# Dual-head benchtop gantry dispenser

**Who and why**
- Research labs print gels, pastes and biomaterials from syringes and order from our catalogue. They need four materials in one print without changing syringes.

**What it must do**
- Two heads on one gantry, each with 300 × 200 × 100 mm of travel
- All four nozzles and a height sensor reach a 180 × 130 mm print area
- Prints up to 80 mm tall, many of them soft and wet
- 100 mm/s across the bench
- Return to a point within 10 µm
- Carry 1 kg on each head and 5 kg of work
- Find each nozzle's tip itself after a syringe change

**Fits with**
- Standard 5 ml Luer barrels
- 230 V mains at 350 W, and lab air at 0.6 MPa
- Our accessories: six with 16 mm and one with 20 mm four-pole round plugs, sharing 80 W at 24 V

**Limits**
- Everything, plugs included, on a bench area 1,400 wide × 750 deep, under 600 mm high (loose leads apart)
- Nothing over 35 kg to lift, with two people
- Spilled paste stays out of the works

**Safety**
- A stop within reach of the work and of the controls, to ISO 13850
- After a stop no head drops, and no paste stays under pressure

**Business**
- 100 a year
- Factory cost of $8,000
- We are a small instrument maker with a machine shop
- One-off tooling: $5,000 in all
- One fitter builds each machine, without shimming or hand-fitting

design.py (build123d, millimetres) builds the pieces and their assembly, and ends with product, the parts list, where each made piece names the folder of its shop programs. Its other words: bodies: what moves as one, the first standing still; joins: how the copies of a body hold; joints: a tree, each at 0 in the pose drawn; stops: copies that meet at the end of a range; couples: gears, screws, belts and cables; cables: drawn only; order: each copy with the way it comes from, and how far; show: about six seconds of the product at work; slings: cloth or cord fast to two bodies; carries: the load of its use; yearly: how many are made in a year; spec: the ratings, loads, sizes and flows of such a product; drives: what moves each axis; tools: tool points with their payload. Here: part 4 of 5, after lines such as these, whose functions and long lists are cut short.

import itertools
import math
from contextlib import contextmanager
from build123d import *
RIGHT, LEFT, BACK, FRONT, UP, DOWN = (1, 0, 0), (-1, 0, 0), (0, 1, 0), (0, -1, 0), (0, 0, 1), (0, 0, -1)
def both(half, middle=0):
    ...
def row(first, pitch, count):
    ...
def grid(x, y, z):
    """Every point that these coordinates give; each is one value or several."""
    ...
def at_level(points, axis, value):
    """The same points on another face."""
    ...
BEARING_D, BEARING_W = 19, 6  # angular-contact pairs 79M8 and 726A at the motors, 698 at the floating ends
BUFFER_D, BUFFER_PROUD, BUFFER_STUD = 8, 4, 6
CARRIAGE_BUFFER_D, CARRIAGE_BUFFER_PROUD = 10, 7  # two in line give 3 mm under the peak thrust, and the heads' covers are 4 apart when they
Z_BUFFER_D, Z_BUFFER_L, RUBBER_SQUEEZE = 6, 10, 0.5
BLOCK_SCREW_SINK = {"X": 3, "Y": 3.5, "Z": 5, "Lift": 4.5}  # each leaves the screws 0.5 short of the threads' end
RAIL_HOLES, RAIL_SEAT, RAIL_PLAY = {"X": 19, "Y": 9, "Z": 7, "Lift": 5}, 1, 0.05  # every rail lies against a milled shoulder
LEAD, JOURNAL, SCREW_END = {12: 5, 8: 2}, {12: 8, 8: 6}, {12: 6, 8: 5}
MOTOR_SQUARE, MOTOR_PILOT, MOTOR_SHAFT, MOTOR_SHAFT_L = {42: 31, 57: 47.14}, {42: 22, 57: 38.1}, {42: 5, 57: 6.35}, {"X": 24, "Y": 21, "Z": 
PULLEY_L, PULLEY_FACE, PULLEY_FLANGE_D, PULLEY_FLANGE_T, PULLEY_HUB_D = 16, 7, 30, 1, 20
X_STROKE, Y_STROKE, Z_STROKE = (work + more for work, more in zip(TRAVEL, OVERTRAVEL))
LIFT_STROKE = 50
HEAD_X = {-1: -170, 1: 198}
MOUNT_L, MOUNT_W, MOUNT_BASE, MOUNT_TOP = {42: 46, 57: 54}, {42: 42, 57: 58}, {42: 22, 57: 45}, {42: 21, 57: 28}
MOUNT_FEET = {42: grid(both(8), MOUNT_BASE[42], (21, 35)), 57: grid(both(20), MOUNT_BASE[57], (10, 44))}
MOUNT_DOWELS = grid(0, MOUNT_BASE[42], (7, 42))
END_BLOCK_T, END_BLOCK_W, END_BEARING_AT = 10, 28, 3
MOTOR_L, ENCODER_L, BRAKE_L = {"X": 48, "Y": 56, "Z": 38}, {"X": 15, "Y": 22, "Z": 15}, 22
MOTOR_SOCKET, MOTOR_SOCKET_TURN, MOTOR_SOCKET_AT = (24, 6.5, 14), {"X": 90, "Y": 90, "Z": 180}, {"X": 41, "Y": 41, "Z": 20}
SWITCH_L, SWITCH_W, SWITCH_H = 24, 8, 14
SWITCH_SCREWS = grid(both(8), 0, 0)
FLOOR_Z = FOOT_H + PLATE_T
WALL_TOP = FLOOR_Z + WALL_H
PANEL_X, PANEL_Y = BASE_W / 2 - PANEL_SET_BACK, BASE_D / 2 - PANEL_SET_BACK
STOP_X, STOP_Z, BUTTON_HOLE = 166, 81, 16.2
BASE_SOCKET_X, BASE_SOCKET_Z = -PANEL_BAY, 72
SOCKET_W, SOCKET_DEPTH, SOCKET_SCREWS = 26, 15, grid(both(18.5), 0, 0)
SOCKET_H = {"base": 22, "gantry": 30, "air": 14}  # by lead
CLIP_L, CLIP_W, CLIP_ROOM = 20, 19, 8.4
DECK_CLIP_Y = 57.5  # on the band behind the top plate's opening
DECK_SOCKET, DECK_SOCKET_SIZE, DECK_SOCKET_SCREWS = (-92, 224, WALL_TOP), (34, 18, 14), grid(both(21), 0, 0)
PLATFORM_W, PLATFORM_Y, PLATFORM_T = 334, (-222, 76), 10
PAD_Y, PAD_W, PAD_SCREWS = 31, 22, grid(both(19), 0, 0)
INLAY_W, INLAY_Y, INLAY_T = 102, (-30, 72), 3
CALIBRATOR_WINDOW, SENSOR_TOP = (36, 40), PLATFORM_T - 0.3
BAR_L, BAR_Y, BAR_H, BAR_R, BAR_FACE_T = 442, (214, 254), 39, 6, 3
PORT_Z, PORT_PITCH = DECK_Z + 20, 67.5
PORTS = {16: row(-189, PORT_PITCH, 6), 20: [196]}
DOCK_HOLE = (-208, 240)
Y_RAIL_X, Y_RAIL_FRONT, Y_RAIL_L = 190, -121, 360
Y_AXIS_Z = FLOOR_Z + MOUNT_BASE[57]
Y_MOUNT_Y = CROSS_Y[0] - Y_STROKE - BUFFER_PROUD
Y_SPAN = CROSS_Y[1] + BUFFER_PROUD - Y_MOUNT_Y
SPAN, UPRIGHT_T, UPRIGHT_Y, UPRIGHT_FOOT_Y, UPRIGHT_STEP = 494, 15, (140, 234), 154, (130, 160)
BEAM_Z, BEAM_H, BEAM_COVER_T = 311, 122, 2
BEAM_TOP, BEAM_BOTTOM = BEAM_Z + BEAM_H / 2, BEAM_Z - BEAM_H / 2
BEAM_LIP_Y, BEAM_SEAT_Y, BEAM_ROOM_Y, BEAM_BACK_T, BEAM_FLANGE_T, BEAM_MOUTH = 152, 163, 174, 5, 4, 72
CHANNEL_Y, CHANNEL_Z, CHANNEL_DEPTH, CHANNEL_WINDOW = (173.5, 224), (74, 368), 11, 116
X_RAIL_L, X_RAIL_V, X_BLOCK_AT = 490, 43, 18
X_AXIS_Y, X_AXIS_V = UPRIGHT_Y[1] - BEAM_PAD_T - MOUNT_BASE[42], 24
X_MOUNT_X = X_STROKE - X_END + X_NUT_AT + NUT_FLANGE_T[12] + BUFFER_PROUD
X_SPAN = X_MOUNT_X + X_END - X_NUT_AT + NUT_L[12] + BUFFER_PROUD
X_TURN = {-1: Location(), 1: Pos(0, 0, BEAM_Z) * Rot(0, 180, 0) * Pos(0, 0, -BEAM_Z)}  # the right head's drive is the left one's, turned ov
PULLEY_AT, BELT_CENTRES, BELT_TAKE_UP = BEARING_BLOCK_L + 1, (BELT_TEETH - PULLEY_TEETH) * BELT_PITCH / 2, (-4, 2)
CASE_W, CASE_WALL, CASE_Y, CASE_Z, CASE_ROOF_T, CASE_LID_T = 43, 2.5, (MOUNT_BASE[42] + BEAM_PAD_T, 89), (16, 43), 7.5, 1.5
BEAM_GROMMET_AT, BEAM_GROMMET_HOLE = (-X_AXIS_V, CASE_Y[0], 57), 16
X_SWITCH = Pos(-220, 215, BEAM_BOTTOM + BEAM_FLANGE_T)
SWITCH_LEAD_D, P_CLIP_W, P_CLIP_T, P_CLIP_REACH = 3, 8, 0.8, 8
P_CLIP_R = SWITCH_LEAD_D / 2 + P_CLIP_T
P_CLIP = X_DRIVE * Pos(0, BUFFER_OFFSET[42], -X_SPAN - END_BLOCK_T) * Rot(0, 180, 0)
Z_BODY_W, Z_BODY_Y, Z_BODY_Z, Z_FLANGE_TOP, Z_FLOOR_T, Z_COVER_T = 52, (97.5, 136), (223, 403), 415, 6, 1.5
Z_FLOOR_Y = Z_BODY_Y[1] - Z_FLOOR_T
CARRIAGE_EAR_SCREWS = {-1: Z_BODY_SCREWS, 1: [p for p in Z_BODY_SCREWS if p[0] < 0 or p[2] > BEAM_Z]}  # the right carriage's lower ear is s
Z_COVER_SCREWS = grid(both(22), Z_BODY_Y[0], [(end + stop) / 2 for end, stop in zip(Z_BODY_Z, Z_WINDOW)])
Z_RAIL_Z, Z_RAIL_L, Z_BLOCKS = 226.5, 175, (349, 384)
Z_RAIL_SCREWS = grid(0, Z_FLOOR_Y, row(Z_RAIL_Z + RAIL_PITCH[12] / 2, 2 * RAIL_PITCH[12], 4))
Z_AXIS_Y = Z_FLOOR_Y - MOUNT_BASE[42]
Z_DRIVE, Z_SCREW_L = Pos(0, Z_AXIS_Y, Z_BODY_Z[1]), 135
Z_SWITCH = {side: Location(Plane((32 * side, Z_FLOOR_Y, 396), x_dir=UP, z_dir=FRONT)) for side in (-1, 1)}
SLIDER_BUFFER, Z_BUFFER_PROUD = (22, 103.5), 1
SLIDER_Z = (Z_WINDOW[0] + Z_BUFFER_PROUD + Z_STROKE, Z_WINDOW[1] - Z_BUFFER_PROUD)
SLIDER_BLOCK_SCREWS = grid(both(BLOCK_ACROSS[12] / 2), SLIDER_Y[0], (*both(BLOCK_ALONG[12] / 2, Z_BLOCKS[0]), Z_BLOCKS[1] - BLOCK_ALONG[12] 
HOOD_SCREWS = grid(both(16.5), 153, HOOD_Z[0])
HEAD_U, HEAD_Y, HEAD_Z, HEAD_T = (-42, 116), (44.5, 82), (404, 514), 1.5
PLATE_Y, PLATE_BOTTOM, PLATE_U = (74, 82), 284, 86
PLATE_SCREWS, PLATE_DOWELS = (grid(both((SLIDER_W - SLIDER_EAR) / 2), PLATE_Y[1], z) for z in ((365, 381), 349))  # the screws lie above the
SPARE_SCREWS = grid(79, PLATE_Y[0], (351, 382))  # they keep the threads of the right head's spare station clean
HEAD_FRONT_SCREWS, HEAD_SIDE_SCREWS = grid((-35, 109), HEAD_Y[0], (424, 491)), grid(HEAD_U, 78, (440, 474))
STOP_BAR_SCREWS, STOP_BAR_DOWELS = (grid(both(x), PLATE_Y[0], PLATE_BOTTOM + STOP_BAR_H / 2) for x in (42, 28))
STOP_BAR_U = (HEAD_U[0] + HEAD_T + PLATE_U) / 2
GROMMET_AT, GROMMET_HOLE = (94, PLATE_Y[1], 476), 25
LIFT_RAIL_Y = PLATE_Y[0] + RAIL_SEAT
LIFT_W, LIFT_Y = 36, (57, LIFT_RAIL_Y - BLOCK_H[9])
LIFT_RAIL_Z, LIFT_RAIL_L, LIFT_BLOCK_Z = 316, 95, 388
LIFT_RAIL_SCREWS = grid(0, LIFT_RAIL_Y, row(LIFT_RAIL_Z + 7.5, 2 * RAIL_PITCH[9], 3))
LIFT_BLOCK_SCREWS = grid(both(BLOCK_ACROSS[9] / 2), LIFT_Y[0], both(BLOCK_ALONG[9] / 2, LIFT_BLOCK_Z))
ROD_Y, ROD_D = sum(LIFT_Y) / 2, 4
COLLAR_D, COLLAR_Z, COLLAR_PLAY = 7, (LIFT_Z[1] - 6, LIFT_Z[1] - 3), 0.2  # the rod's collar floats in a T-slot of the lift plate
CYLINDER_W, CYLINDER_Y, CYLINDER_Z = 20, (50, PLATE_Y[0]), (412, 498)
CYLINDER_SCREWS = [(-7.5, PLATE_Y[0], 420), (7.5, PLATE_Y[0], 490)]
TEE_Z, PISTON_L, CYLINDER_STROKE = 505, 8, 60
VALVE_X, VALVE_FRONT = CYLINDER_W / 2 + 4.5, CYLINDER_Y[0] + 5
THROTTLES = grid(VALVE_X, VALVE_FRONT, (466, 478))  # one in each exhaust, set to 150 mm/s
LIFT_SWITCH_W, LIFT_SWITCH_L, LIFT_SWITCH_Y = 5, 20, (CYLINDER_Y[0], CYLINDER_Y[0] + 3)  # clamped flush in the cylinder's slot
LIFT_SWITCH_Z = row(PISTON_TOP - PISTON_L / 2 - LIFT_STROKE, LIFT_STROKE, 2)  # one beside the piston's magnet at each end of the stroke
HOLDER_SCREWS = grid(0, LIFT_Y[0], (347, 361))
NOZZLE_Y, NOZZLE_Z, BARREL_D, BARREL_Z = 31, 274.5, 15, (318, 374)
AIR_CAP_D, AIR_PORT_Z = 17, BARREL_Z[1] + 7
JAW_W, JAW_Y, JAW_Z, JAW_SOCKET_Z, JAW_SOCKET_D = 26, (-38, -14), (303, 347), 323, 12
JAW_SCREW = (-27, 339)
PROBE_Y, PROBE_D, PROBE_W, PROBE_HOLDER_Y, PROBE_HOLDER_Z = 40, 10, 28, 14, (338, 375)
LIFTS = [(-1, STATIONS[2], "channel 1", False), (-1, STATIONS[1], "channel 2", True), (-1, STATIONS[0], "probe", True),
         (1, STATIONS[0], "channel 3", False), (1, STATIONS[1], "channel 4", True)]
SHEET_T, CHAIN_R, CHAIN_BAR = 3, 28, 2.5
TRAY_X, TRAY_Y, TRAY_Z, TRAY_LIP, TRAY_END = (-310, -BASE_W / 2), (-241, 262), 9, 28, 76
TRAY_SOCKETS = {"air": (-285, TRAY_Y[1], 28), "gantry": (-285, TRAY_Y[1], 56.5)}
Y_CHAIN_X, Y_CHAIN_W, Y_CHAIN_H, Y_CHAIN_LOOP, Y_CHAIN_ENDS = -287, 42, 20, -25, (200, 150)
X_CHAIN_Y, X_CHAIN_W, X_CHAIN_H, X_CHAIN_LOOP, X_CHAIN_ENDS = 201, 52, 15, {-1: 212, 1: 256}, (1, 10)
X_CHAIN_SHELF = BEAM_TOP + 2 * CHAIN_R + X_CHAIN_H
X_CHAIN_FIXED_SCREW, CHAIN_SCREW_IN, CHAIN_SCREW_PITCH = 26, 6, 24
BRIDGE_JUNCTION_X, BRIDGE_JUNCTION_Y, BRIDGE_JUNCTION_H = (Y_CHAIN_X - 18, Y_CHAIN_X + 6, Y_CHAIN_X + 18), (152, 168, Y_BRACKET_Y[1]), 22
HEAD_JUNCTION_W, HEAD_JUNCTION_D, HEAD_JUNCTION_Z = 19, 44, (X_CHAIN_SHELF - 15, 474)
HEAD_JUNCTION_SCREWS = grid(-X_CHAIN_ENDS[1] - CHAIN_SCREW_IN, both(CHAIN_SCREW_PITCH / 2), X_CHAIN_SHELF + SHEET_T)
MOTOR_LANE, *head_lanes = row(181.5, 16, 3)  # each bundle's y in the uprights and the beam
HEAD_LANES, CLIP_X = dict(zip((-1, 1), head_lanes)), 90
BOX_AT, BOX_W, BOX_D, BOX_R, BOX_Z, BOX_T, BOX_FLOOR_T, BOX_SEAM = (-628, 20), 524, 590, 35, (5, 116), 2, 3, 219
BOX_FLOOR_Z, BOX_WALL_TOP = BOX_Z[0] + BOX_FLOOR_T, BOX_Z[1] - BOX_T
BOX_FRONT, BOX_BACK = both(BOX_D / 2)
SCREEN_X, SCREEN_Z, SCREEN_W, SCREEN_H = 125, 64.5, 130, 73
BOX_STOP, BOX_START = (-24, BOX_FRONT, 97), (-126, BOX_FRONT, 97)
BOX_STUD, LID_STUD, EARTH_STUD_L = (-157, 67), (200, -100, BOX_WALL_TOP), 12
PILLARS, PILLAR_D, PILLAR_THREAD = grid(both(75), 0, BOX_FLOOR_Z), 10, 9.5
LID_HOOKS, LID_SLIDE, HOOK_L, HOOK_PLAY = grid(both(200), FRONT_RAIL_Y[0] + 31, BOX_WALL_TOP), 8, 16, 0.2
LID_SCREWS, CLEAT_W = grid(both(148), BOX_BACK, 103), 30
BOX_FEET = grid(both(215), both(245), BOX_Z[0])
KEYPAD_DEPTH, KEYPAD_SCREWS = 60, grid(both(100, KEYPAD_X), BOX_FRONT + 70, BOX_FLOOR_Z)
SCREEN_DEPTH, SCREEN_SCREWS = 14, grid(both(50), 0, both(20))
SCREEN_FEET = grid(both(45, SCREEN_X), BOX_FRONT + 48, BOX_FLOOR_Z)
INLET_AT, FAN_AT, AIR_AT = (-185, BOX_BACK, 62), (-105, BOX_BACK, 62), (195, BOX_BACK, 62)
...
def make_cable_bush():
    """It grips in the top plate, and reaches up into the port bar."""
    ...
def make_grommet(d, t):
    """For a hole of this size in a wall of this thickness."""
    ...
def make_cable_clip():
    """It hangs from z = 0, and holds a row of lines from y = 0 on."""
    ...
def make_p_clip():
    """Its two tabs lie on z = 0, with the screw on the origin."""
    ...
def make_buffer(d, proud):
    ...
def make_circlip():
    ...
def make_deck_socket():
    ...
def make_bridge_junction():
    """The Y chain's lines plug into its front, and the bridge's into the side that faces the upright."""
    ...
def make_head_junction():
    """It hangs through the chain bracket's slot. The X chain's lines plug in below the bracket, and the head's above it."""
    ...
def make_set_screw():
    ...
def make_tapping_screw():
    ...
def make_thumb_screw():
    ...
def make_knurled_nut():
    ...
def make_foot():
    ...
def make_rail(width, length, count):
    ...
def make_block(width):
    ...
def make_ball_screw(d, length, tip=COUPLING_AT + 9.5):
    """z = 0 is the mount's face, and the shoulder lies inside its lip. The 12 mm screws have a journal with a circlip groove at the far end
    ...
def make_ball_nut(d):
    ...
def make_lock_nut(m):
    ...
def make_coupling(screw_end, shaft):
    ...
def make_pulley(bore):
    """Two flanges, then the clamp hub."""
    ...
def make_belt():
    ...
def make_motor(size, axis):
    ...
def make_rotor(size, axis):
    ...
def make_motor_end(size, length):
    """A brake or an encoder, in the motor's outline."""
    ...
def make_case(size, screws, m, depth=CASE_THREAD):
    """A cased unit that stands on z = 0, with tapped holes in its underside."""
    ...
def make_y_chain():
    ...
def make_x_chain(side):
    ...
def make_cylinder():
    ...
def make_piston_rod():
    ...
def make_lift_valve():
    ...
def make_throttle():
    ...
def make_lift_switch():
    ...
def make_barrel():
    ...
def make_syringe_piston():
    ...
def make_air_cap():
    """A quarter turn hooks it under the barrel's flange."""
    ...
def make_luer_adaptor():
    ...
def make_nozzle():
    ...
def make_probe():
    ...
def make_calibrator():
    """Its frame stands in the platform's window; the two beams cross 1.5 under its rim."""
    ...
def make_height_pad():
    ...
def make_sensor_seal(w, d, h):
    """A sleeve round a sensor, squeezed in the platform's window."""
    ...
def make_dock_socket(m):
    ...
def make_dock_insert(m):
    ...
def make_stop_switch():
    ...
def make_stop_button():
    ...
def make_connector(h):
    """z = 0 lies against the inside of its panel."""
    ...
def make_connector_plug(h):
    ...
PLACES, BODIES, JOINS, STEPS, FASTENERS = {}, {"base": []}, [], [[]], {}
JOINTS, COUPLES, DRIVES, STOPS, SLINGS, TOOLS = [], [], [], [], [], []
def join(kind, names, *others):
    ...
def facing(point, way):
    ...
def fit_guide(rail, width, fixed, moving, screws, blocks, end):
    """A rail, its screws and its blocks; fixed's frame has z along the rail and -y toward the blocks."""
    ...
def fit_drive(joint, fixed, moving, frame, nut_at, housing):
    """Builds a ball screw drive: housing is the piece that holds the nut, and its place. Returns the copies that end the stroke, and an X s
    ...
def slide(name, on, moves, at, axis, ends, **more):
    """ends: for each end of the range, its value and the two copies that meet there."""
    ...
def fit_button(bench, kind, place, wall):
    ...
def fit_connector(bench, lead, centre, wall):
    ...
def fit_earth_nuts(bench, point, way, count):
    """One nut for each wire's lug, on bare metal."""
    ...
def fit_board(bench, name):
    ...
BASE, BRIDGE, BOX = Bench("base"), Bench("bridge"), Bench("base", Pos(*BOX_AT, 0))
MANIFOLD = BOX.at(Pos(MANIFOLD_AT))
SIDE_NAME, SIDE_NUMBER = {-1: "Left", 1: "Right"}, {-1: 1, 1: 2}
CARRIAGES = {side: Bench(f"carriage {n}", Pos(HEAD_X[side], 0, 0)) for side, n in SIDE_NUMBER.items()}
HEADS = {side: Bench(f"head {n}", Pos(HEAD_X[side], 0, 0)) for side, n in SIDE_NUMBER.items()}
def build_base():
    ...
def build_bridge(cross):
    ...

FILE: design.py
def build_z_axis(side):
    carriage, head, joint = CARRIAGES[side], HEADS[side], f"z{SIDE_NUMBER[side]}"
    with carriage.aside(f"{joint} body", FRONT):
        body = carriage.put("Z body", UP)
        rail = carriage.at(Pos(0, Z_FLOOR_Y, Z_RAIL_Z))
        fit_guide("Z", 12, rail, [head.body] * 2, [p[2] - Z_RAIL_Z for p in Z_RAIL_SCREWS], [z - Z_RAIL_Z for z in Z_BLOCKS], 1)
        join("press", carriage.at(Z_DRIVE).each("Dowel 4x12", shifted(MOUNT_DOWELS, (0, Z_FLOOR_T, 0)), FRONT), body)
        carriage.put("Home switch", FRONT, Z_SWITCH[side])
        carriage.at(Z_SWITCH[side]).screws("Countersunk", 3, 10, SWITCH_SCREWS, DOWN, Z_FLOOR_T)
    carriage.screws("Cap", 5, 16, CARRIAGE_EAR_SCREWS[side], FRONT, Z_FLOOR_T)
    with carriage.aside(f"{joint} drive", FRONT):
        slider = fit_drive(joint, carriage.body, head.body, carriage.frame * Z_DRIVE, SLIDER_Z[1] - Z_BODY_Z[1], ("Z slider", head.frame))["housing"]
        buffers = [head.each("Z buffer", [(*SLIDER_BUFFER, z - way[2] * (Z_BUFFER_L - Z_BUFFER_PROUD))], way, 12)[0] for z, way in zip(SLIDER_Z, (DOWN, UP))]
        join("press", buffers + head.each("Dowel 4x12", shifted(PLATE_DOWELS, (0, 6.5, 0)), FRONT), slider)
    head.screws("Cap", 3, 16, SLIDER_BLOCK_SCREWS, FRONT, -BLOCK_SCREW_SINK["Z"])
    carriage.at(Z_DRIVE).screws("Countersunk", 4, 14, MOUNT_FEET[42][1::2], BACK, Z_FLOOR_T)
    carriage.put("Z cover", FRONT)
    carriage.screws("Button", 3, 6, Z_COVER_SCREWS, FRONT, Z_COVER_T)
    with carriage.aside(f"{joint} hood", UP):
        carriage.put("X chain bracket", UP)
        carriage.put("Motor hood", UP)
        carriage.each("Tapping screw", at_level(HOOD_SCREWS, "z", X_CHAIN_SHELF), DOWN)
    carriage.at(Z_DRIVE).screws("Button", 4, 16, MOUNT_FEET[42][::2], BACK, Z_FLOOR_T + SHEET_T)
    raised = {"after": {"probe lift": LIFT_STROKE}} if side < 0 else {}  # the probe stands over the platform
    slide(joint, carriage.body, head.body, (HEAD_X[side], Z_FLOOR_Y, sum(Z_BLOCKS) / 2), UP, [(-Z_STROKE, buffers[0], body), (0, buffers[1], body)], **raised)

    loop = Pos(side * X_CHAIN_LOOP[side], X_CHAIN_Y, BEAM_TOP + CHAIN_R + X_CHAIN_H / 2) * Rot(0, 0, 90 - 90 * side)
    chain = BRIDGE.put(f"{SIDE_NAME[side]} X chain", BACK, loop)
    BRIDGE.screws("Countersunk", 3, 6, chain_screws(side * X_CHAIN_FIXED_SCREW, X_CHAIN_Y, BEAM_TOP, "x"), UP, CHAIN_BAR)
    moving_end = chain_screws(side * (X_CHAIN_ENDS[1] + CHAIN_SCREW_IN), X_CHAIN_Y, X_CHAIN_SHELF, "x")
    carriage.screws("Button", 3, 8, moving_end, UP, SHEET_T)
    carriage.each("Nut M3", shifted(moving_end, (0, 0, -CHAIN_BAR)), DOWN, 5)
    SLINGS.append([chain, "bridge", carriage.body])
    junction = carriage.at(Pos(0, X_CHAIN_Y, 0) * Rot(0, 0, 90 - 90 * side))
    junction.put("Head junction", UP)
    junction.screws("Button", 3, 10, HEAD_JUNCTION_SCREWS, UP, 3)
    junction.each("Nut M3", at_level(HEAD_JUNCTION_SCREWS, "z", X_CHAIN_SHELF), DOWN, 5)


def lift_benches(side, u, name, lowered):
    """A station on its head, and the lift that moves on it."""
    station = HEADS[side].at(Pos(side * u, 0, 0))
    return station, station.at(Pos(0, 0, -LIFT_STROKE * lowered), name)


def build_lift(side, u, name, lowered, stop_bar):
    station, lift = lift_benches(side, u, name, lowered)
    block_z = LIFT_BLOCK_Z - LIFT_STROKE * lowered - LIFT_RAIL_Z
    fit_guide("Lift", 9, station.at(Pos(0, LIFT_RAIL_Y, LIFT_RAIL_Z)), [name], [p[2] - LIFT_RAIL_Z for p in LIFT_RAIL_SCREWS], [block_z], 1)
    with lift.aside(name, FRONT):
        plate = lift.put("Lift plate", UP)
        holder = lift.put("Probe holder" if name == "probe" else "Syringe holder", FRONT)
        lift.screws("Cap", 3, 10, at_level(HOLDER_SCREWS, "y", LIFT_Y[1]), BACK, -3.2)
    lift.screws("Cap", 3, 6, LIFT_BLOCK_SCREWS, FRONT, -BLOCK_SCREW_SINK["Lift"])
    with station.aside(f"{name} cylinder", FRONT):
        cylinder, rod = station.copy("Lift cylinder"), lift.copy("Piston rod", Pos(0, ROD_Y, 0))
        switches = [station.copy("Lift switch", Pos(0, 0, z)) for z in LIFT_SWITCH_Z]
        station.step([cylinder, station.copy("Lift valve"), *switches, rod], UP)
        station.each("Lift throttle", THROTTLES, FRONT)
        lift.put("Rod collar", DOWN, Pos(0, ROD_Y, COLLAR_Z[0]), 20)  # nothing preloads it, so its thread locker holds it on the rod
    station.screws("Cap", 3, 30, at_level(CYLINDER_SCREWS, "y", CYLINDER_Y[0]), FRONT)
    if name == "probe":
        lift.put("Probe", UP, Pos(0, PROBE_Y, 0), 120)
        lift.each("Set screw", [(PROBE_D / 2 + 8, PROBE_Y, sum(PROBE_HOLDER_Z) / 2)], RIGHT, 12)
    else:
        syringe = lift.at(Pos(0, NOZZLE_Y, 0))
        with lift.aside(f"{name} syringe", UP):
            barrel = syringe.put("Syringe barrel", UP)
            join("press", [syringe.put("Syringe piston", UP), syringe.put("Air cap", UP)], barrel)
            STEPS[-1][-1]["turn"] = {"at": syringe.point((0, 0, 0)), "axis": list(UP), "angle": 90}
            syringe.put("Luer adaptor", DOWN)
            nozzle = syringe.put("Nozzle", DOWN)
        join("clamp", holder, barrel)
        lift.each("Thumb screw", [(-JAW_W / 2, *JAW_SCREW)], LEFT, 35)
        lift.each("Knurled nut", [(JAW_W / 2, *JAW_SCREW)], RIGHT, 8)
        join("press", lift.each("Socket plug", [(0, JAW_Y[0] + 10, JAW_SOCKET_Z)], FRONT), holder)
        if lowered:
            TOOLS.append({"on": nozzle, "at": syringe.point((0, 0, NOZZLE_Z)), "payload_kg": 1})
    top = LIFT_STROKE * lowered  # the piston has stroke to spare when the lift rests on the stop bar
    slide(f"{name} lift", station.body, name, lift.point((0, PLATE_Y[0], LIFT_BLOCK_Z)), UP, [(top - LIFT_STROKE, plate, stop_bar), (top, rod, cylinder)])
    DRIVES.append({"joint": f"{name} lift", "by": [cylinder, rod], "rated": 33, "peak": 39, "speed": 150})  # 10 mm bore and 4 mm rod at 0.5 and 0.6 MPa


def build_head(side):
    head = HEADS[side]
    with head.aside(f"{head.body} plate", FRONT):
        plate = head.put(f"{SIDE_NAME[side]} head plate", UP)
        join("snap", head.each("Grommet", mirrored(side, [GROMMET_AT]), BACK), plate)
        stop_bar = head.put("Stop bar", FRONT, Pos(side * STOP_BAR_U, 0, 0))
        bar = head.at(Pos(side * STOP_BAR_U, 0, 0))
        join("press", bar.each("Dowel 4x12", shifted(STOP_BAR_DOWELS, (0, -6.5, 0)), BACK), stop_bar)
        bar.screws("Button", 3, 12, STOP_BAR_SCREWS, BACK, PLATE_Y[1] - PLATE_Y[0])
        if side > 0:
            head.screws("Button", 3, 6, SPARE_SCREWS, FRONT)
    head.screws("Cap", 4, 12, at_level(PLATE_SCREWS, "y", PLATE_Y[0]), FRONT, -4.2)
    for lift in LIFTS:
        if lift[0] == side:
            build_lift(*lift, stop_bar)
    fit_board(head.at(HEAD_BOARD[side]), "Head board")
    head.each("Spacer 28", mirrored(side, at_level(HEAD_FRONT_SCREWS, "y", PLATE_Y[0])), FRONT)
    head.put("Head cover", FRONT, Pos(side * sum(HEAD_U) / 2, 0, 0))
    head.screws("Button", 3, 6, mirrored(side, HEAD_FRONT_SCREWS), FRONT)
    head.screws("Countersunk", 2, 6, mirrored(side, HEAD_SIDE_SCREWS[:2]), (-side, 0, 0))
    head.screws("Countersunk", 2, 6, mirrored(side, HEAD_SIDE_SCREWS[2:]), (side, 0, 0))


def build_box():
    floor = BOX.put("Box floor", UP)
    sides = [BOX.put("Box side", UP, Rot(0, 0, turn), 130) for turn in (0, 180)]
    ends = [BOX.put(piece, UP, travel=130) for piece in ("Box front", "Box rear")]
    join("weld", sides + ends, floor)  # TIG, stitched inside
    join("weld", sides, *ends)  # TIG, ground flush
    join("weld", BOX.put("Front rail", UP), ends[0], *sides)  # TIG, stitched underneath
    for side, turn, wires in zip(sides, (0, 180), (1, 2)):
        wall = BOX.at(Rot(0, 0, turn))
        join("press", wall.each("Earth stud", [(BOX_W / 2, *BOX_STUD)], RIGHT, facing=LEFT), side)  # its head clinches into the sheet
        fit_earth_nuts(wall, (BOX_W / 2 - BOX_T, *BOX_STUD), LEFT, wires)
    join("glue", BOX.each("Box foot", BOX_FEET, DOWN, facing=UP), floor)
    under_the_rail = [(0, 55, 0), (0, 0, 130)]
    BOX.step(keypad := [BOX.copy(piece) for piece in ("Keypad panel", "Keypad display", "Keypad readout", "Number keys", "Cursor keys")], under_the_rail)
    join("glue", *keypad)  # as bought: display and keys are held behind its front
    BOX.screws("Button", 3, 6, KEYPAD_SCREWS, UP, 3)
    with BOX.aside("screen", under_the_rail):
        screen = BOX.at(Pos(SCREEN_X, BOX_FRONT, SCREEN_Z))
        BOX.put("Screen bracket", UP)
        screen.put("Touchscreen", FRONT)
        screen.screws("Button", 3, 6, SCREEN_SCREWS, BACK, SCREEN_DEPTH + BOX_T)
    BOX.screws("Button", 3, 5, SCREEN_FEET, UP, BOX_T)
    fit_button(BOX, "Stop", facing(BOX_STOP, FRONT), BOX_T)
    fit_button(BOX, "Start", facing(BOX_START, FRONT), BOX_T)
    for lead, centre in BOX_SOCKETS.items():
        fit_connector(BOX, lead, centre, BOX_T)
    for piece, centre, screws, length in (("Mains inlet", INLET_AT, INLET_SCREWS, 6), ("USB socket", USB_AT, USB_SCREWS, 6), ("Fan", FAN_AT, FAN_SCREWS, 20)):
        BOX.put(piece, FRONT, facing(centre, BACK) * Pos(0, 0, -BOX_T), 20)
        BOX.screws("Button", 3, length, shifted(screws, centre), BACK)
    BOX.each("Nut M3", at_level(shifted(FAN_SCREWS, FAN_AT), "y", BOX_BACK - BOX_T - FAN_T), FRONT)
    BOX.each("Air inlet", [AIR_AT], BACK)
    BOX.each("Panel nut M16", shifted([AIR_AT], (0, -BOX_T, 0)), FRONT)
    BOX.put("Air filter", BACK, Pos(AIR_AT))
    BOX.screws("Button", 4, 8, shifted(FILTER_SCREWS, AIR_AT), FRONT, BOX_T, 40)
    BOX.put("Supply", UP, Pos(SUPPLY_AT), 120)
    under_the_supply = at_level(shifted(SUPPLY_SCREWS, SUPPLY_AT), "z", BOX_Z[0])
    BOX.each("Toothed washer", under_the_supply, DOWN)  # they bond its case to the floor, and keep the screws 2.5 deep
    BOX.screws("Button", 4, 6, under_the_supply, DOWN, 0.5)
    for piece, places, screws, length in (("Safety relay", [RELAY_AT], RELAY_SCREWS, 8), ("Driver", DRIVERS, DRIVER_SCREWS, 8), ("Dock fuse", [FUSE_AT], FUSE_SCREWS, 8),
                                          ("Lift air valve", [DUMP_AT], DUMP_SCREWS, 8), ("Lid pillar", PILLARS, ORIGIN, 10)):
        BOX.step([BOX.copy(piece, Pos(p)) for p in places], UP, 120)
        BOX.screws("Button", 4, length, shifted(screws, *places), DOWN, BOX_FLOOR_T)
    w, d, h = MANIFOLD_SIZE
    with BOX.aside("manifold", UP):
        MANIFOLD.put("Manifold", UP)
        MANIFOLD.each("Fitting M10", [(w / 2, GALLERY_Y, h / 2)], RIGHT)
        MANIFOLD.each("Fitting M5", grid(AIR_CHANNELS, d / 2, 6), BACK)
        for piece, ys, screws in (("Regulator", GALLERY_Y, REGULATOR_SCREWS), ("Feed valve", VALVE_YS[0], VALVE_SCREWS), ("Vent valve", VALVE_YS[1], VALVE_SCREWS)):
            MANIFOLD.step([MANIFOLD.copy(piece, Pos(p)) for p in grid(AIR_CHANNELS, ys, h)], UP)
            MANIFOLD.screws("Cap", 3, 8, shifted(screws, *grid(AIR_CHANNELS, ys, h)), UP, 3)
        MANIFOLD.each("Transmitter", grid(AIR_CHANNELS, TRANSMITTER_Y, h), UP)
    MANIFOLD.screws("Button", 4, 8, MANIFOLD_SCREWS, DOWN, BOX_FLOOR_T)
    for name, at in BOARD_AT.items():
        fit_board(BOX.at(Pos(at)), name)
    with BOX.aside("lid", [(0, -LID_SLIDE, 0), (0, 0, 80)]):  # it is laid on a little forward, and slid back
        lid = BOX.put("Box lid", UP)
        lugs = [BOX.copy("Lid hook", Pos(p)) for p in LID_HOOKS] + [BOX.copy("Lid cleat", Pos(p) * Pos(0, -BOX_T, 0)) for p in LID_SCREWS]
        BOX.step(lugs, DOWN, 30)
        join("weld", lugs + BOX.each("Lid earth stud", [LID_STUD], DOWN), lid)  # the lid's face is dressed before coating, and shows no screw
        fit_earth_nuts(BOX, shifted([LID_STUD], DOWN)[0], DOWN, 1)
    BOX.screws("Button", 4, 6, LID_SCREWS, BACK)


build_bridge(build_base())
for head_side in (-1, 1):
    build_z_axis(head_side)
    build_head(head_side)
build_box()


# ---- Cables and air tubes

BEND = 3.5  # radius, in diameters
BLACK, SHEATH, RED, TUBE = "black plastic", "grey plastic", "red plastic", "clear"
POLES, PLUG_H = ((-1, RED), (1, BLACK)), 6
LANE_X, GAP_X, TUBE_D, TUBE_PITCH = SPAN / 2 + 6.2, 23.3, 4, 4.3
# All that flexes is high-flex flat cable, up to 15 wide, drawn by its thickness. It bends at 11 thicknesses or more in the chains, and at 9 in the Z loops.
FLAT_T, LOOP_FLAT_T, BUNDLE_R = 2, 1.5, 14.5
# The middle of a bundle in the bridge, as (x, z, radius): from the junction into the left upright, and down along the beam's floor
INTO_THE_UPRIGHT = [(BRIDGE_JUNCTION_X[1], CHANNEL_Z[0] + 6), (-LANE_X, CHANNEL_Z[0] + 6, BUNDLE_R)]
ONTO_THE_FLOOR, FLOOR_LANE_Z = [(-LANE_X, BEAM_BOTTOM + 14, BUNDLE_R)], BEAM_BOTTOM + BEAM_FLANGE_T + 4.3
Z_LOOP = list(zip(row(41, TUBE_PITCH, 3) + [58], row(87.6, TUBE_PITCH, 4)))  # each line's u on its way down and up
# The probe's lead rolls in a loop beside its holder, as the syringes' tubes do, and arches into the probe's top
PROBE_LOOP_X, PROBE_LOOP_Y, PROBE_LOOP_Z, PROBE_LOOP_R, PROBE_ARCH_R = PROBE_W / 2 + 2.5, 54, (352, 397), 22.5, 16
CABLES = []


def on(bench, *points):
    """Corners of a line on one body; a fourth number is that corner's radius."""
    return [(bench.body, Vector(bench.point(p[:3])), *p[3:]) for p in points]


def lay(d, finish, corners):
    """Adds a cable that runs straight between these corners, and round each in an arc."""
    through = []

    def passes(body, point, way):
        if not through or (point - Vector(through[-1][1])).length > 0.5:
            through.append([body, [round(c, 2) for c in point], [round(c, 4) for c in way]])

    ways = [(b[1] - a[1]).normalized() for a, b in zip(corners, corners[1:])]
    passes(*corners[0], ways[0])
    for (body, corner, *radius), before, after in zip(corners[1:], ways, ways[1:]):
        radius, half = radius[0] if radius else BEND * d, math.radians(before.get_angle(after)) / 2
        passes(body, corner - before * radius * math.tan(half), before)
        if half > 0.4:
            passes(body, corner + (after - before).normalized() * radius * (1 / math.cos(half) - 1), (before + after).normalized())
        passes(body, corner + after * radius * math.tan(half), after)
    passes(*corners[-1], ways[-1])
    CABLES.append({"d": d, "finish": finish, "through": through})


def layer_of(path, offset):
    """The corners (u, v, radius) of a line that lies this far to the left of a bundle's middle."""
    ways = [(Vector(b[:2]) - Vector(a[:2])).normalized() for a, b in zip(path, path[1:])]
    corners = []
    for (u, v, *radius), before, after in zip(path, ways[:1] + ways, ways + ways[-1:]):
        mitre, turn = (before + after) * (offset / (1 + before.dot(after))), math.copysign(1, before.cross(after).Z)
        corners.append((u - mitre.Y, v + mitre.X, *(r - turn * offset for r in radius)))
    return corners


def in_the_bridge(path, y, offset):
    return [(x, y, z, *radius) for x, z, *radius in layer_of(INTO_THE_UPRIGHT + path, offset)]


def wire_y_chain():
    """From the tray to the bridge's junction: six tubes on the outside of the loop, and inside them two stacks of four flat cables."""
    middle, back = TRAY_Z + Y_CHAIN_H / 2 + CHAIN_R, TRAY_Y[1] - SHEET_T - SOCKET_DEPTH
    for lead, d, finish, radius, columns, layers in (("air", TUBE_D, TUBE, CHAIN_R + 4.5, row(Y_CHAIN_X - 2.5 * TUBE_PITCH, TUBE_PITCH, 6), [0]),
                                                     ("gantry", FLAT_T, BLACK, CHAIN_R - 2, both(8.5, Y_CHAIN_X), row(-1.5 * FLAT_T, FLAT_T, 4))):
        start, low, high, far = TRAY_SOCKETS[lead][2], middle - radius, middle + radius, Y_CHAIN_LOOP - radius
        path = [(back, start), (back - 10, start, BUNDLE_R), (back - 36, low, BUNDLE_R), (far, low, radius), (far, high, radius), (BRIDGE_JUNCTION_Y[0], high)]
        for x, offset in itertools.product(columns, layers):
            corners = [(x, *corner) for corner in layer_of(path, offset)]
            lay(d, finish, on(BASE, *corners[:-1]) + on(BRIDGE, corners[-1]))


def wire_x_chain(side):
    """From the bridge's junction along the beam's ceiling, through the slot and the chain to the head's junction: three tubes and two flat cables."""
    ceiling, low = BEAM_TOP - BEAM_FLANGE_T - 1 - CLIP_ROOM / 2, BEAM_TOP + X_CHAIN_H / 2
    far, high = side * (X_CHAIN_LOOP[side] + CHAIN_R), low + 2 * CHAIN_R
    path = (ONTO_THE_FLOOR + [(LANE_X, FLOOR_LANE_Z, BUNDLE_R)]) * (side < 0)
    path += [(-side * LANE_X, ceiling, BUNDLE_R), (-side * 12, ceiling, BUNDLE_R), (side * 12, low, BUNDLE_R), (far, low, CHAIN_R), (far, high, CHAIN_R)]
    path += [(side * (X_CHAIN_LOOP[side] - 3), high, CHAIN_R), (HEAD_X[side] + side * HEAD_JUNCTION_W / 2, high - CHAIN_BAR)]  # it dips under the end link's nuts
    lines = [(TUBE_D, TUBE, y, -TUBE_D / 2) for y in tube_lanes(side)] + [(FLAT_T, BLACK, HEAD_LANES[side], offset) for offset in row(FLAT_T / 2, FLAT_T, 2)]
    for d, finish, y, offset in lines:
        corners = in_the_bridge(path, y, side * offset)
        lay(d, finish, on(BRIDGE, *corners[:-4]) + on(BRIDGE.at(body=CARRIAGES[side].body), *corners[-4:]))


def tube_lanes(side):
    return row(HEAD_LANES[side] - TUBE_PITCH, TUBE_PITCH, 3)


def down_the_z_loop(side, k, y, z):
    """The k-th line from the head's junction through the loop that hangs behind the head plate, up to the plate's grommet; and its x there."""
    (down, up), jog = Z_LOOP[k], 420 - 2.2 * k
    hanging = mirrored(side, [(HEAD_JUNCTION_W / 2, y, z), (down, y, z), (down, 128, z), (down, 128, 284, 14), (down, 100, 284, 14)])
    return on(CARRIAGES[side], *hanging) + on(HEADS[side], *mirrored(side, [(down, 100, jog), (up, 100, jog + 32), (up, 100, 476)])), side * up


def plug(board, name, dx=0):
    x, y = PLUGS[board][name]
    return x + dx, y, BOARD_SPACER + BOARD_T + PLUG_H

def wire_head(side):
    carriage, head, board = CARRIAGES[side], HEADS[side], HEADS[side].at(HEAD_BOARD[side])
    lifts, front = [lift for lift in LIFTS if lift[0] == side], X_CHAIN_Y - HEAD_JUNCTION_D / 2
    socket_y, socket_z = Z_AXIS_Y + MOUNT_W[42] / 2 + MOTOR_SOCKET[1], Z_BODY_Z[1] + MOUNT_L[42] + MOTOR_SOCKET_AT["Z"]
    lay(7, BLACK, on(carriage, (0, front, socket_z), (0, socket_y, socket_z)))  # motor, encoder and brake
    lay(3, BLACK, on(carriage, *mirrored(side, [(32, 123, 408), (32, 123, 456), (32, front + 6, 456), (HEAD_JUNCTION_W / 2, front + 6, 456)])))  # home switch
    loop, x = down_the_z_loop(side, 3, front + 6, 470)
    lay(LOOP_FLAT_T, SHEATH, loop + on(head, (x, 62, 476)) + on(board, (plug("Head board", "link")[0], 24.5, 12)))

    for k, lane in enumerate(tube_lanes(side)):
        loop, x = down_the_z_loop(side, k, lane, 466)
        y = (48.2, 52.5, ROD_Y + 2)[k]
        corners = loop + on(head, (x, y, 476), (x, y, TEE_Z))
        if k == 2:  # the lifts' air, from tee to tee
            tees = sorted((lift[1] for lift in lifts), reverse=True)
            lay(TUBE_D, TUBE, corners + on(head, (side * (tees[0] + 7), y, TEE_Z)))
            for u, next_u in zip(tees, tees[1:]):
                lay(TUBE_D, TUBE, on(head, (side * (u - 7), y, TEE_Z), (side * (next_u + 7), y, TEE_Z)))
            continue
        channel = sorted(lift for lift in lifts if lift[2] != "probe")[k]
        station, lift = lift_benches(*channel)
        slack = station.at(body=lift.body if channel[3] else head.body)
        lay(TUBE_D, TUBE, corners + on(station, (GAP_X, y, TEE_Z), (GAP_X, 52.5, 470)) + on(slack, (GAP_X, 52.5, 285), (GAP_X, 19, 285)) +
            on(lift, (GAP_X, NOZZLE_Y, AIR_PORT_Z), (AIR_CAP_D / 2, NOZZLE_Y, AIR_PORT_Z)))

    for k, entry in enumerate(lifts):
        station, lift = lift_benches(*entry)
        x, y, z = plug("Head board", f"lift {k + 1}")
        for pole, finish in POLES:
            height = 445 - 5 * k + pole
            lay(1.5, finish, on(board, (x - 3 + pole, y, z), (x - 3 + pole, y, 26)) + on(station, (VALVE_X, 48, height), (VALVE_X, VALVE_FRONT, height)))
        front, levels = CYLINDER_Y[0] - 2, both(2, THROTTLES[0][2] - 8)  # the end switches' leads leave the slot below the throttles
        for pin, middle, way, level in zip(row(x, 2, 2), LIFT_SWITCH_Z, (1, -1), levels):
            into_the_slot = [*grid((side * VALVE_X, 0), front, level), (0, sum(LIFT_SWITCH_Y) / 2, middle + way * LIFT_SWITCH_L / 2)]
            lay(2, SHEATH, on(board, (pin, y, z), (pin, y, PLATE_Y[0] - front)) + on(station, *into_the_slot))
        if entry[2] == "probe":
            x, y, z = plug("Head board", "probe")
            down, up, (low, crown) = PROBE_LOOP_Y, PROBE_LOOP_Y - 2 * PROBE_LOOP_R, PROBE_LOOP_Z
            loop = [(PROBE_LOOP_X, down, low, PROBE_LOOP_R), (PROBE_LOOP_X, up, low, PROBE_LOOP_R),
                    (PROBE_LOOP_X, up, crown, PROBE_ARCH_R), (0, PROBE_Y, crown, PROBE_ARCH_R), (0, PROBE_Y, 378)]
            lay(3, BLACK, on(board, (x, y, z), (x, y, 26.2)) + on(station, (PROBE_LOOP_X, 47.8, 415), (PROBE_LOOP_X, down, 398)) + on(lift, *loop))


def wire_beam():
    """Two flat cables to each X motor, one for its windings and one for its encoder and a home switch. They leave the beam by the grommet at its end."""
    grommet, socket = X_MOUNT_X + BEAM_GROMMET_AT[2], X_MOUNT_X + CASE_Z[0] - MOTOR_SOCKET_AT["X"] + MOTOR_SOCKET[2] / 2

    def to_the_motor(end, offset):
        y = X_AXIS_Y + BELT_CENTRES + offset
        return [(end * (grommet + offset), y, BEAM_Z), (end * socket, y, BEAM_Z)]

    for offset in row(FLAT_T / 2, FLAT_T, 2):
        along_the_floor = in_the_bridge(ONTO_THE_FLOOR + [(grommet, FLOOR_LANE_Z, BUNDLE_R), (grommet, BEAM_Z)], MOTOR_LANE, offset)
        lay(FLAT_T, BLACK, on(BRIDGE, *along_the_floor, *to_the_motor(1, -offset)))
        up_the_upright = in_the_bridge([(-LANE_X, BEAM_Z)], MOTOR_LANE, offset)
        lay(FLAT_T, BLACK, on(BRIDGE, *up_the_upright, (offset - grommet, MOTOR_LANE, BEAM_Z), *to_the_motor(-1, -offset)))
    (x, y, z), offset = X_SWITCH.position, FLAT_T
    end, clip_y, clip_z = (P_CLIP * Pos(0, -P_CLIP_REACH, P_CLIP_R)).position
    under, above = both(END_BLOCK_W / 2 + 2, clip_z)
    round_the_bearing = [(end, X_AXIS_Y - 2, under), *grid(end, clip_y, (under, above))]
    for turn in X_TURN.values():  # each home switch plugs into the socket of the motor at its end
        inside = [(x - SWITCH_L / 2, y, z + 6), (end, y, z + 6), *round_the_bearing, (-grommet - offset, y + 4, BEAM_Z)]
        lay(SWITCH_LEAD_D, BLACK, on(BRIDGE.at(turn), *inside, *to_the_motor(-1, offset)))


def wire_base():
    x, y, under = BASE_SOCKET_X, PANEL_Y - 12, BASE_SOCKET_Z - SOCKET_H["base"] / 2 - 3
    socket_x, socket_y, high = -57 / 2 - MOTOR_SOCKET[1], Y_MOUNT_Y - MOUNT_L[57] - MOTOR_SOCKET_AT["Y"], Y_AXIS_Z + 3
    starts = [(6, BLACK, x + 11.5, [(socket_x, socket_y + 3, high)]), (4, BLACK, x + 5.5, [(socket_x, socket_y - 4, high)]),  # motor and encoder
              (4, SHEATH, x + 0.5, [(STOP_X, 34 - PANEL_Y, STOP_Z), *grid((STOP_X, 130), -222, STOP_Z), (130, -y, STOP_Z)])]
    for d, finish, lane, start in starts:  # they stay on the floor, under the cross plate
        lay(d, finish, on(BASE, *start, (lane, *start[-1][1:]), (lane, start[-1][1], FLOOR_Z + 5), (lane, y, FLOOR_Z + 5), (lane, y, under)))
    lay(3, BLACK, on(BASE, (-12, 226, 33), (-45, 226, 33), (-45, y, 33), (-45, y, 65), (x + 20, y, 65)))  # home switch

    # All that is on the deck meets at one socket, whose lead has a loop of slack for lifting the deck.
    (sx, sy, _), (w, depth, _), z = DECK_SOCKET, DECK_SOCKET_SIZE, WALL_TOP - 9
    lay(6, SHEATH, on(BASE, (sx + w / 2, sy, z), (60, sy, z, 19), (60, y, z - 2, 19), (x + 20, y, 80)))
    (near, far), clipped = row(DECK_CLIP_Y + 3, 6, 2), WALL_TOP - CLIP_ROOM + 0.6  # the sensors' leads lie on the clips' lower jaws
    for lane, start in zip(row(sx - 6, 6, 3), ([(sx - 6, 38)], [(0, 43), (0, near), (sx, near)], [(90, 38), (90, far), (sx + 6, far)])):
        lay(3, BLACK, on(BASE, *((*p, clipped) for p in start), (lane, sy - depth / 2, clipped)))  # calibrators and height pad
    ports, back = [p for xs in PORTS.values() for p in xs], BAR_Y[0] + 19
    lay(4, SHEATH, on(BASE, (sx - w / 2, sy, z), (-150, sy, z), (-180, DOCK_HOLE[1], 86), (*DOCK_HOLE, 86), (*DOCK_HOLE, PORT_Z), (ports[0] - 4, back, PORT_Z)))
    for a, b in zip(ports, ports[1:]):
        for level, finish in zip(row(PORT_Z - 3, 3, 3), (RED, SHEATH, BLACK)):  # 24 V, the data pair and the return
            lay(2, finish, on(BASE, (a + 3, back, level), (a + 3, back + 10, level), (b - 3, back + 10, level), (b - 3, back, level)))


def over(a, b, z):
    """Corners of an arch at this height."""
    return a, (*a[:2], z), (*b[:2], z), b


def wire_box():
    def wire(d, finish, *points):
        lay(d, finish, on(BOX, *points))

    def on_board(board, name, dx=0):
        return shifted([plug(board, name, dx)], BOARD_AT[board])[0]

    def to_socket(name, dx, dz):
        x, _, z = BOX_SOCKETS[name]
        return (x + dx, BOX_BACK - 50, z + dz), (x + dx, BOX_BACK - BOX_T - SOCKET_DEPTH, z + dz)

    supply, relay, driver = (BOX_FLOOR_Z + size[2] for size in (SUPPLY_SIZE, RELAY_SIZE, DRIVER_SIZE))
    inlet, stud = BOX_BACK - BOX_T - 40, (EARTH_STUD_L - BOX_W / 2, -BOX_STUD[0], BOX_STUD[1])
    for x, finish in zip(both(5, INLET_AT[0]), ("brown plastic", "blue plastic")):
        wire(2.5, finish, (x, inlet, 56), (x, 190, 56), (x, 190, supply))
    wire(2.5, "green plastic", (INLET_AT[0], inlet, 72), (INLET_AT[0], 225, 72), (-235, *stud[1:]), stud)
    wire(2.5, "green plastic", stud, (-240, 150, stud[2]), (-200, 190, stud[2]), (-200, 190, supply))
    x, y, z = LID_STUD  # the lid's strap has a loop of slack
    wire(2.5, "green plastic", (-stud[0], *BOX_STUD), (228, *BOX_STUD), (228, -240, 75), (x, -240, 85), (x, y, 85), (x, y, z - 10))
    for pole, finish in POLES:
        wire(3, finish, *over((-195 + 4 * pole, -8, supply), (-195 + 4 * pole, -78, relay), 80))
        wire(2.5, finish, *over((-150 - 4 * pole, -8, supply), on_board("Motion board", "power", -2.5 * pole), 56 + 2 * pole))
        wire(2.5, finish, *over((-172, -136 - 4 * pole, relay), on_board("Valve board", "power", 2.5 * pole), 76 + 2 * pole))
        posts = [(-172, -82 - 4 * pole, relay)] + [(x - 3, 66 - 4 * pole, driver) for x, _, _ in DRIVERS]
        for a, b in zip(posts, posts[1:]):
            wire(3, finish, *over((a[0] + 6, *a[1:]), b, 80))
        wire(2, finish, *over((-172, -121 - 3 * pole, relay), on_board("Motion board", "switched", pole), 72 + 1.5 * pole))
    fuse_in, fuse_out = shifted(FUSE_SCREWS, (*FUSE_AT[:2], BOX_FLOOR_Z + FUSE_SIZE[2]))
    wire(2.5, RED, *over((-172, -108, relay), fuse_in, 80))
    for finish, start, dx in ((RED, fuse_out, 4), (BLACK, (-172, -100, relay), 8)):  # the dock's 24 V
        wire(2.5, finish, start, (*start[:2], 104), (BOX_SOCKETS["base"][0] + dx, 190, 104), *to_socket("base", dx, -8))
    stop, start = (BOX_STOP[0], BOX_FRONT + 34, BOX_STOP[2]), (BOX_START[0], BOX_FRONT + 28, BOX_START[2])
    wire(3, SHEATH, start, (start[0], -235, 97), (-198, -142, 97), (-198, -142, relay))
    wire(3, SHEATH, *shifted([stop], (-3, 0, 0)), (stop[0] - 3, -235, 97), (-186, -142, 97), (-186, -142, relay))
    wire(3, SHEATH, *shifted([stop], (3, 0, 0)), (stop[0] + 3, 150, 97), *to_socket("base", -14, 10))

    for k, (x, _, _) in enumerate(DRIVERS):
        signal = on_board("Motion board", f"driver {k + 1}")
        wire(3, SHEATH, signal, (*signal[:2], 45), (x - 3, 25, 45), (x - 3, 52, 45))
        socket = to_socket("gantry", -14, 19 - 7.5 * k) if k else to_socket("base", -5, 0)
        wire(5 if k else 6, BLACK, (x - 3, 168, 58 - 7.5 * k), (x - 3, 225 - 8 * k, 58 - 7.5 * k), *socket)
    for name, socket, height in (("base", to_socket("base", 10, 10), 90), ("heads", to_socket("gantry", -5, 10), 96)):
        signal = on_board("Motion board", name)
        wire(4, SHEATH, signal, (*signal[:2], height), (socket[0][0], 190, height), *socket)
    signal = on_board("Motion board", "usb")
    wire(4, BLACK, signal, (*signal[:2], USB_AT[2]), (USB_AT[0], 200, USB_AT[2]), (USB_AT[0], BOX_BACK - BOX_T - USB_DEPTH, USB_AT[2]))
    wire(3, BLACK, *over(on_board("Motion board", "air"), (DUMP_AT[0], DUMP_AT[1] - 15, BOX_FLOOR_Z + DUMP_SIZE[2]), 108))
    signal = on_board("Motion board", "fan")
    wire(3, BLACK, signal, (*signal[:2], 88), (-122, -20, 88), (-122, 230, 88), (-131, 260, 80), (-131, BOX_BACK - BOX_T - FAN_T, 80))
    signal = on_board("Motion board", "screen")
    wire(3, SHEATH, signal, (*signal[:2], 60), (SCREEN_X, -240, 60), (SCREEN_X, BOX_FRONT + SCREEN_DEPTH, 60))
    wire(3, SHEATH, *over(on_board("Motion board", "valves"), on_board("Valve board", "link"), 45))
    signal = on_board("Valve board", "keypad")
    wire(3, SHEATH, signal, (*signal[:2], 45), (20, -200, 45), (20, BOX_FRONT + KEYPAD_DEPTH, 45))

    (mx, my, mz), (w, d, h) = MANIFOLD_AT, MANIFOLD_SIZE
    for k, x in enumerate(mx + c for c in AIR_CHANNELS):
        top = mz + h
        for dx, y, height, arch in ((-6, GALLERY_Y, 50, 86), (-2, VALVE_YS[0] + 4, 26, 90), (2, VALVE_YS[1], 26, 94), (6, TRANSMITTER_Y, 28, 98)):
            wire(3, BLACK, *over(on_board("Valve board", f"channel {k + 1}", dx), (x, my + y, top + height), arch))
        wire(TUBE_D, TUBE, (x, my + GALLERY_Y + 15, top + 43), (x, my + VALVE_YS[0] - 3, top + 43), (x, my + VALVE_YS[0] - 3, top + 26))
        wire(TUBE_D, TUBE, (x, my + d / 2 + 12, mz + 6), (x, my + d / 2 + 30, mz + 6), (BOX_SOCKETS["air"][0] - 12 + 7 * k, 170, 58), *to_socket("air", 7 * k - 12, -4))
    (fx, fy, _), port = DUMP_AT, 32  # the supply passes through the lift air valve's base to the manifold
    wire(6, TUBE, (fx, BOX_BACK - 20, AIR_AT[2]), (fx, 258, AIR_AT[2]), (fx, 226, port), (fx, fy + DUMP_SIZE[1] / 2, port))
    wire(6, TUBE, (fx, fy - DUMP_SIZE[1] / 2, port), (fx, 135, port), (235, 90, mz + h / 2), (235, my + GALLERY_Y, mz + h / 2), (mx + w / 2 + 12, my + GALLERY_Y, mz + h / 2))
    for dx in (6, 13):  # the lifts' air
        wire(TUBE_D, TUBE, (fx, fy + dx, BOX_FLOOR_Z + DUMP_SIZE[2]), (fx, fy + dx, 67), *to_socket("air", dx - 10, 5))

    far_ends = {**TRAY_SOCKETS, "base": (BASE_SOCKET_X, PANEL_Y, BASE_SOCKET_Z)}
    for name, d, reach, aside in (("air", 14, 445, -40), ("gantry", 16, 472, 0), ("base", 12, 495, 0)):  # the leads between the units lie on the bench
        (bx, by, bz), (x, y, z) = BOX.point(BOX_SOCKETS[name]), far_ends[name]
        lay(d, SHEATH, on(BASE, (bx, by + 48, bz), (bx, by + 68, bz), (bx, reach, d / 2 + 1), (x + aside, reach, d / 2 + 1), (x, y + 67, z), (x, y + 47, z)))


wire_box()
wire_base()
wire_y_chain()
wire_beam()
for head_side in (-1, 1):
    wire_x_chain(head_side)
    wire_head(head_side)


def copies(piece, shape):
    return [place * shape for place in PLACES[piece]]


if __name__ == "__main__":
    assembly = Compound(children=[
        *copies("Floor plate", make_floor_plate()),  # Floor plate
        *copies("Foot", make_foot()),  # Foot
        *copies("Y rail", make_rail(15, Y_RAIL_L, RAIL_HOLES["Y"])),  # Y rail
        *copies("Y block", make_block(15)),  # Y block
        *copies("Home switch", make_case((SWITCH_L, SWITCH_W, SWITCH_H), SWITCH_SCREWS, 3)),  # Home switch
        *copies("Cross plate", make_cross_plate()),  # Cross plate
        *copies("Y ball screw", make_ball_screw(12, Y_SPAN)),  # Y ball screw
        *copies("Ball nut 12", make_ball_nut(12)),  # Ball nut 12
        *copies("Y nut housing", make_y_nut_housing()),  # Y nut housing
        *copies("Y end block", make_y_end_block()),  # Y end block
        *copies("Buffer", make_buffer(BUFFER_D, BUFFER_PROUD)),  # Buffer
        *copies("Bearing 8 outer ring", make_ring(12, BEARING_D, BEARING_W)),  # Bearing 8 outer ring
        *copies("Bearing 8 inner ring", make_ring(8, 11.5, BEARING_W)),  # Bearing 8 inner ring
        *copies("Circlip", make_circlip()),  # Circlip
        *copies("Motor mount 57", make_motor_mount_57()),  # Motor mount 57
        *copies("Bearing keeper", make_bearing_keeper()),  # Bearing keeper
        *copies("Thrust bearing 8 outer ring", make_ring(12, BEARING_D, BEARING_W)),  # Thrust bearing 8 outer ring
        *copies("Thrust bearing 8 inner ring", make_ring(8, 11.5, BEARING_W)),  # Thrust bearing 8 inner ring
        *copies("Lock nut M8", make_lock_nut(8)),  # Lock nut M8
        *copies("Y coupling", make_coupling(SCREW_END[12], MOTOR_SHAFT[57])),  # Y coupling
        *copies("Y motor", make_motor(57, "Y")),  # Y motor
        *copies("Y rotor", make_rotor(57, "Y")),  # Y rotor
        *copies("Y encoder", make_motor_end(57, ENCODER_L["Y"])),  # Y encoder
        *copies("Corner post", make_corner_post()),  # Corner post
        *copies("Front panel", make_front_panel()),  # Front panel
        *copies("Stop switch", make_stop_switch()),  # Stop switch
        *copies("Stop button", make_stop_button()),  # Stop button
        *copies("Panel nut M16", make_nut(16, 19, 3)),  # Panel nut M16
        *copies("Rear panel", make_rear_panel()),  # Rear panel
        *copies("Connector", make_connector(SOCKET_H["base"])),  # Connector
        *copies("Connector plug", make_connector_plug(SOCKET_H["base"])),  # Connector plug
        *copies("Top plate", make_top_plate()),  # Top plate
        *copies("Cable bush", make_cable_bush()),  # Cable bush
        *copies("Deck socket", make_deck_socket()),  # Deck socket
        *copies("Side panel", make_side_panel()),  # Side panel
        *copies("Slot sill", make_slot_sill()),  # Slot sill
        *copies("Platform", make_platform()),  # Platform
        *copies("Calibrator", make_calibrator()),  # Calibrator
        *copies("Calibrator seal", make_sensor_seal(*CALIBRATOR_WINDOW, SENSOR_TOP)),  # Calibrator seal
        *copies("Height pad", make_height_pad()),  # Height pad
        *copies("Height pad seal", make_sensor_seal(PAD_W, PAD_W, PLATFORM_T - INLAY_T)),  # Height pad seal
        *copies("Probe plate", make_probe_plate()),  # Probe plate
        *copies("Dowel 6x12", make_pin(6, 12)),  # Dowel 6x12
        *copies("Port plate", make_port_plate()),  # Port plate
        *copies("Dock socket 16", make_dock_socket(16)),  # Dock socket 16
        *copies("Dock insert 16", make_dock_insert(16)),  # Dock insert 16
        *copies("Dock socket 20", make_dock_socket(20)),  # Dock socket 20
        *copies("Dock insert 20", make_dock_insert(20)),  # Dock insert 20
        *copies("Panel nut M20", make_nut(20, 23, 3)),  # Panel nut M20
        *copies("Port bar", make_port_bar()),  # Port bar
        *copies("Insert", make_insert()),  # Insert
        *copies("Side clamp", make_side_clamp()),  # Side clamp
        *copies("Chain tray", make_chain_tray()),  # Chain tray
        *copies("Dowel 6x16", make_pin(6, 16)),  # Dowel 6x16
        *copies("Beam", make_beam()),  # Beam
        *copies("Cable clip", make_cable_clip()),  # Cable clip
        *copies("X rail", make_rail(12, X_RAIL_L, RAIL_HOLES["X"])),  # X rail
        *copies("X block", make_block(12)),  # X block
        *copies("X ball screw", make_ball_screw(12, X_SPAN, PULLEY_AT + PULLEY_L)),  # X ball screw
        *copies("X nut housing", make_x_nut_housing()),  # X nut housing
        *copies("X end block", make_x_end_block()),  # X end block
        *copies("X bearing block", make_x_bearing_block()),  # X bearing block
        *copies("X screw pulley", make_pulley(SCREW_END[12])),  # X screw pulley
        *copies("X motor pulley", make_pulley(MOTOR_SHAFT[42])),  # X motor pulley
        *copies("X belt", make_belt()),  # X belt
        *copies("X belt case", make_x_belt_case()),  # X belt case
        *copies("X belt cover", make_x_belt_cover()),  # X belt cover
        *copies("Beam grommet", make_grommet(BEAM_GROMMET_HOLE, BEAM_BACK_T)),  # Beam grommet
        *copies("P-clip", make_p_clip()),  # P-clip
        *copies("X motor", make_motor(42, "X")),  # X motor
        *copies("X rotor", make_rotor(42, "X")),  # X rotor
        *copies("X encoder", make_motor_end(42, ENCODER_L["X"])),  # X encoder
        *copies("X carriage", make_x_carriage()),  # X carriage
        *copies("Right X carriage", make_right_x_carriage()),  # Right X carriage
        *copies("Carriage buffer", make_buffer(CARRIAGE_BUFFER_D, CARRIAGE_BUFFER_PROUD)),  # Carriage buffer
        *copies("Dowel 4x12", make_pin(4, 12)),  # Dowel 4x12
        *copies("Left upright", make_left_upright()),  # Left upright
        *copies("Channel cover", make_channel_cover()),  # Channel cover
        *copies("Right upright", make_right_upright()),  # Right upright
        *copies("Beam cover", make_beam_cover()),  # Beam cover
        *copies("Tube coupler", make_connector(SOCKET_H["air"])),  # Tube coupler
        *copies("Tube coupler plug", make_connector_plug(SOCKET_H["air"])),  # Tube coupler plug
        *copies("Gantry connector", make_connector(SOCKET_H["gantry"])),  # Gantry connector
        *copies("Gantry connector plug", make_connector_plug(SOCKET_H["gantry"])),  # Gantry connector plug
        *copies("Y chain bracket", make_y_chain_bracket()),  # Y chain bracket
        *copies("Y chain", make_y_chain()),  # Y chain
        *copies("Bridge junction", make_bridge_junction()),  # Bridge junction
        *copies("Z body", make_z_body()),  # Z body
        *copies("Z rail", make_rail(12, Z_RAIL_L, RAIL_HOLES["Z"])),  # Z rail
        *copies("Z block", make_block(12)),  # Z block
        *copies("Z ball screw", make_ball_screw(8, Z_SCREW_L)),  # Z ball screw
        *copies("Ball nut 8", make_ball_nut(8)),  # Ball nut 8
        *copies("Z slider", make_z_slider()),  # Z slider
        *copies("Motor mount 42", make_motor_mount_42()),  # Motor mount 42
        *copies("Bearing 6 outer ring", make_ring(10.7, BEARING_D, BEARING_W)),  # Bearing 6 outer ring
        *copies("Bearing 6 inner ring", make_ring(6, 10.2, BEARING_W)),  # Bearing 6 inner ring
        *copies("Lock nut M6", make_lock_nut(6)),  # Lock nut M6
        *copies("Z coupling", make_coupling(SCREW_END[8], MOTOR_SHAFT[42])),  # Z coupling
        *copies("Z motor", make_motor(42, "Z")),  # Z motor
        *copies("Z rotor", make_rotor(42, "Z")),  # Z rotor
        *copies("Z brake", make_motor_end(42, BRAKE_L)),  # Z brake
        *copies("Z encoder", make_motor_end(42, ENCODER_L["Z"])),  # Z encoder
        *copies("Z buffer", make_pin(Z_BUFFER_D, Z_BUFFER_L)),  # Z buffer
        *copies("Z cover", make_z_cover()),  # Z cover
        *copies("X chain bracket", make_x_chain_bracket()),  # X chain bracket
        *copies("Motor hood", make_motor_hood()),  # Motor hood
        *copies("Tapping screw", make_tapping_screw()),  # Tapping screw
        *copies("Left X chain", make_x_chain(-1)),  # Left X chain
        *copies("Nut M3", make_nut(3, 5.5, 2.4)),  # Nut M3
        *copies("Head junction", make_head_junction()),  # Head junction
        *copies("Left head plate", make_left_head_plate()),  # Left head plate
        *copies("Grommet", make_grommet(GROMMET_HOLE, PLATE_Y[1] - PLATE_Y[0])),  # Grommet
        *copies("Stop bar", make_stop_bar()),  # Stop bar
        *copies("Lift rail", make_rail(9, LIFT_RAIL_L, RAIL_HOLES["Lift"])),  # Lift rail
        *copies("Lift block", make_block(9)),  # Lift block
        *copies("Lift plate", make_lift_plate()),  # Lift plate
        *copies("Syringe holder", make_syringe_holder()),  # Syringe holder
        *copies("Lift cylinder", make_cylinder()),  # Lift cylinder
        *copies("Piston rod", make_piston_rod()),  # Piston rod
        *copies("Lift valve", make_lift_valve()),  # Lift valve
        *copies("Lift switch", make_lift_switch()),  # Lift switch
        *copies("Lift throttle", make_throttle()),  # Lift throttle
        *copies("Rod collar", make_ring(ROD_D, COLLAR_D, COLLAR_Z[1] - COLLAR_Z[0])),  # Rod collar
        *copies("Syringe barrel", make_barrel()),  # Syringe barrel
        *copies("Syringe piston", make_syringe_piston()),  # Syringe piston
        *copies("Air cap", make_air_cap()),  # Air cap
        *copies("Luer adaptor", make_luer_adaptor()),  # Luer adaptor
        *copies("Nozzle", make_nozzle()),  # Nozzle
        *copies("Thumb screw", make_thumb_screw()),  # Thumb screw
        *copies("Knurled nut", make_knurled_nut()),  # Knurled nut
        *copies("Socket plug", make_pin(JAW_SOCKET_D + RUBBER_SQUEEZE, 9)),  # Socket plug
        *copies("Probe holder", make_probe_holder()),  # Probe holder
        *copies("Probe", make_probe()),  # Probe
        *copies("Set screw", make_set_screw()),  # Set screw
        *copies("Spacer 8", make_spacer(BOARD_SPACER)),  # Spacer 8
        *copies("Head board", make_head_board()),  # Head board
        *copies("Spacer 28", make_spacer(PLATE_Y[0] - HEAD_Y[0] - HEAD_T)),  # Spacer 28
        *copies("Head cover", make_head_cover()),  # Head cover
        *copies("Right X chain", make_x_chain(1)),  # Right X chain
        *copies("Right head plate", make_right_head_plate()),  # Right head plate
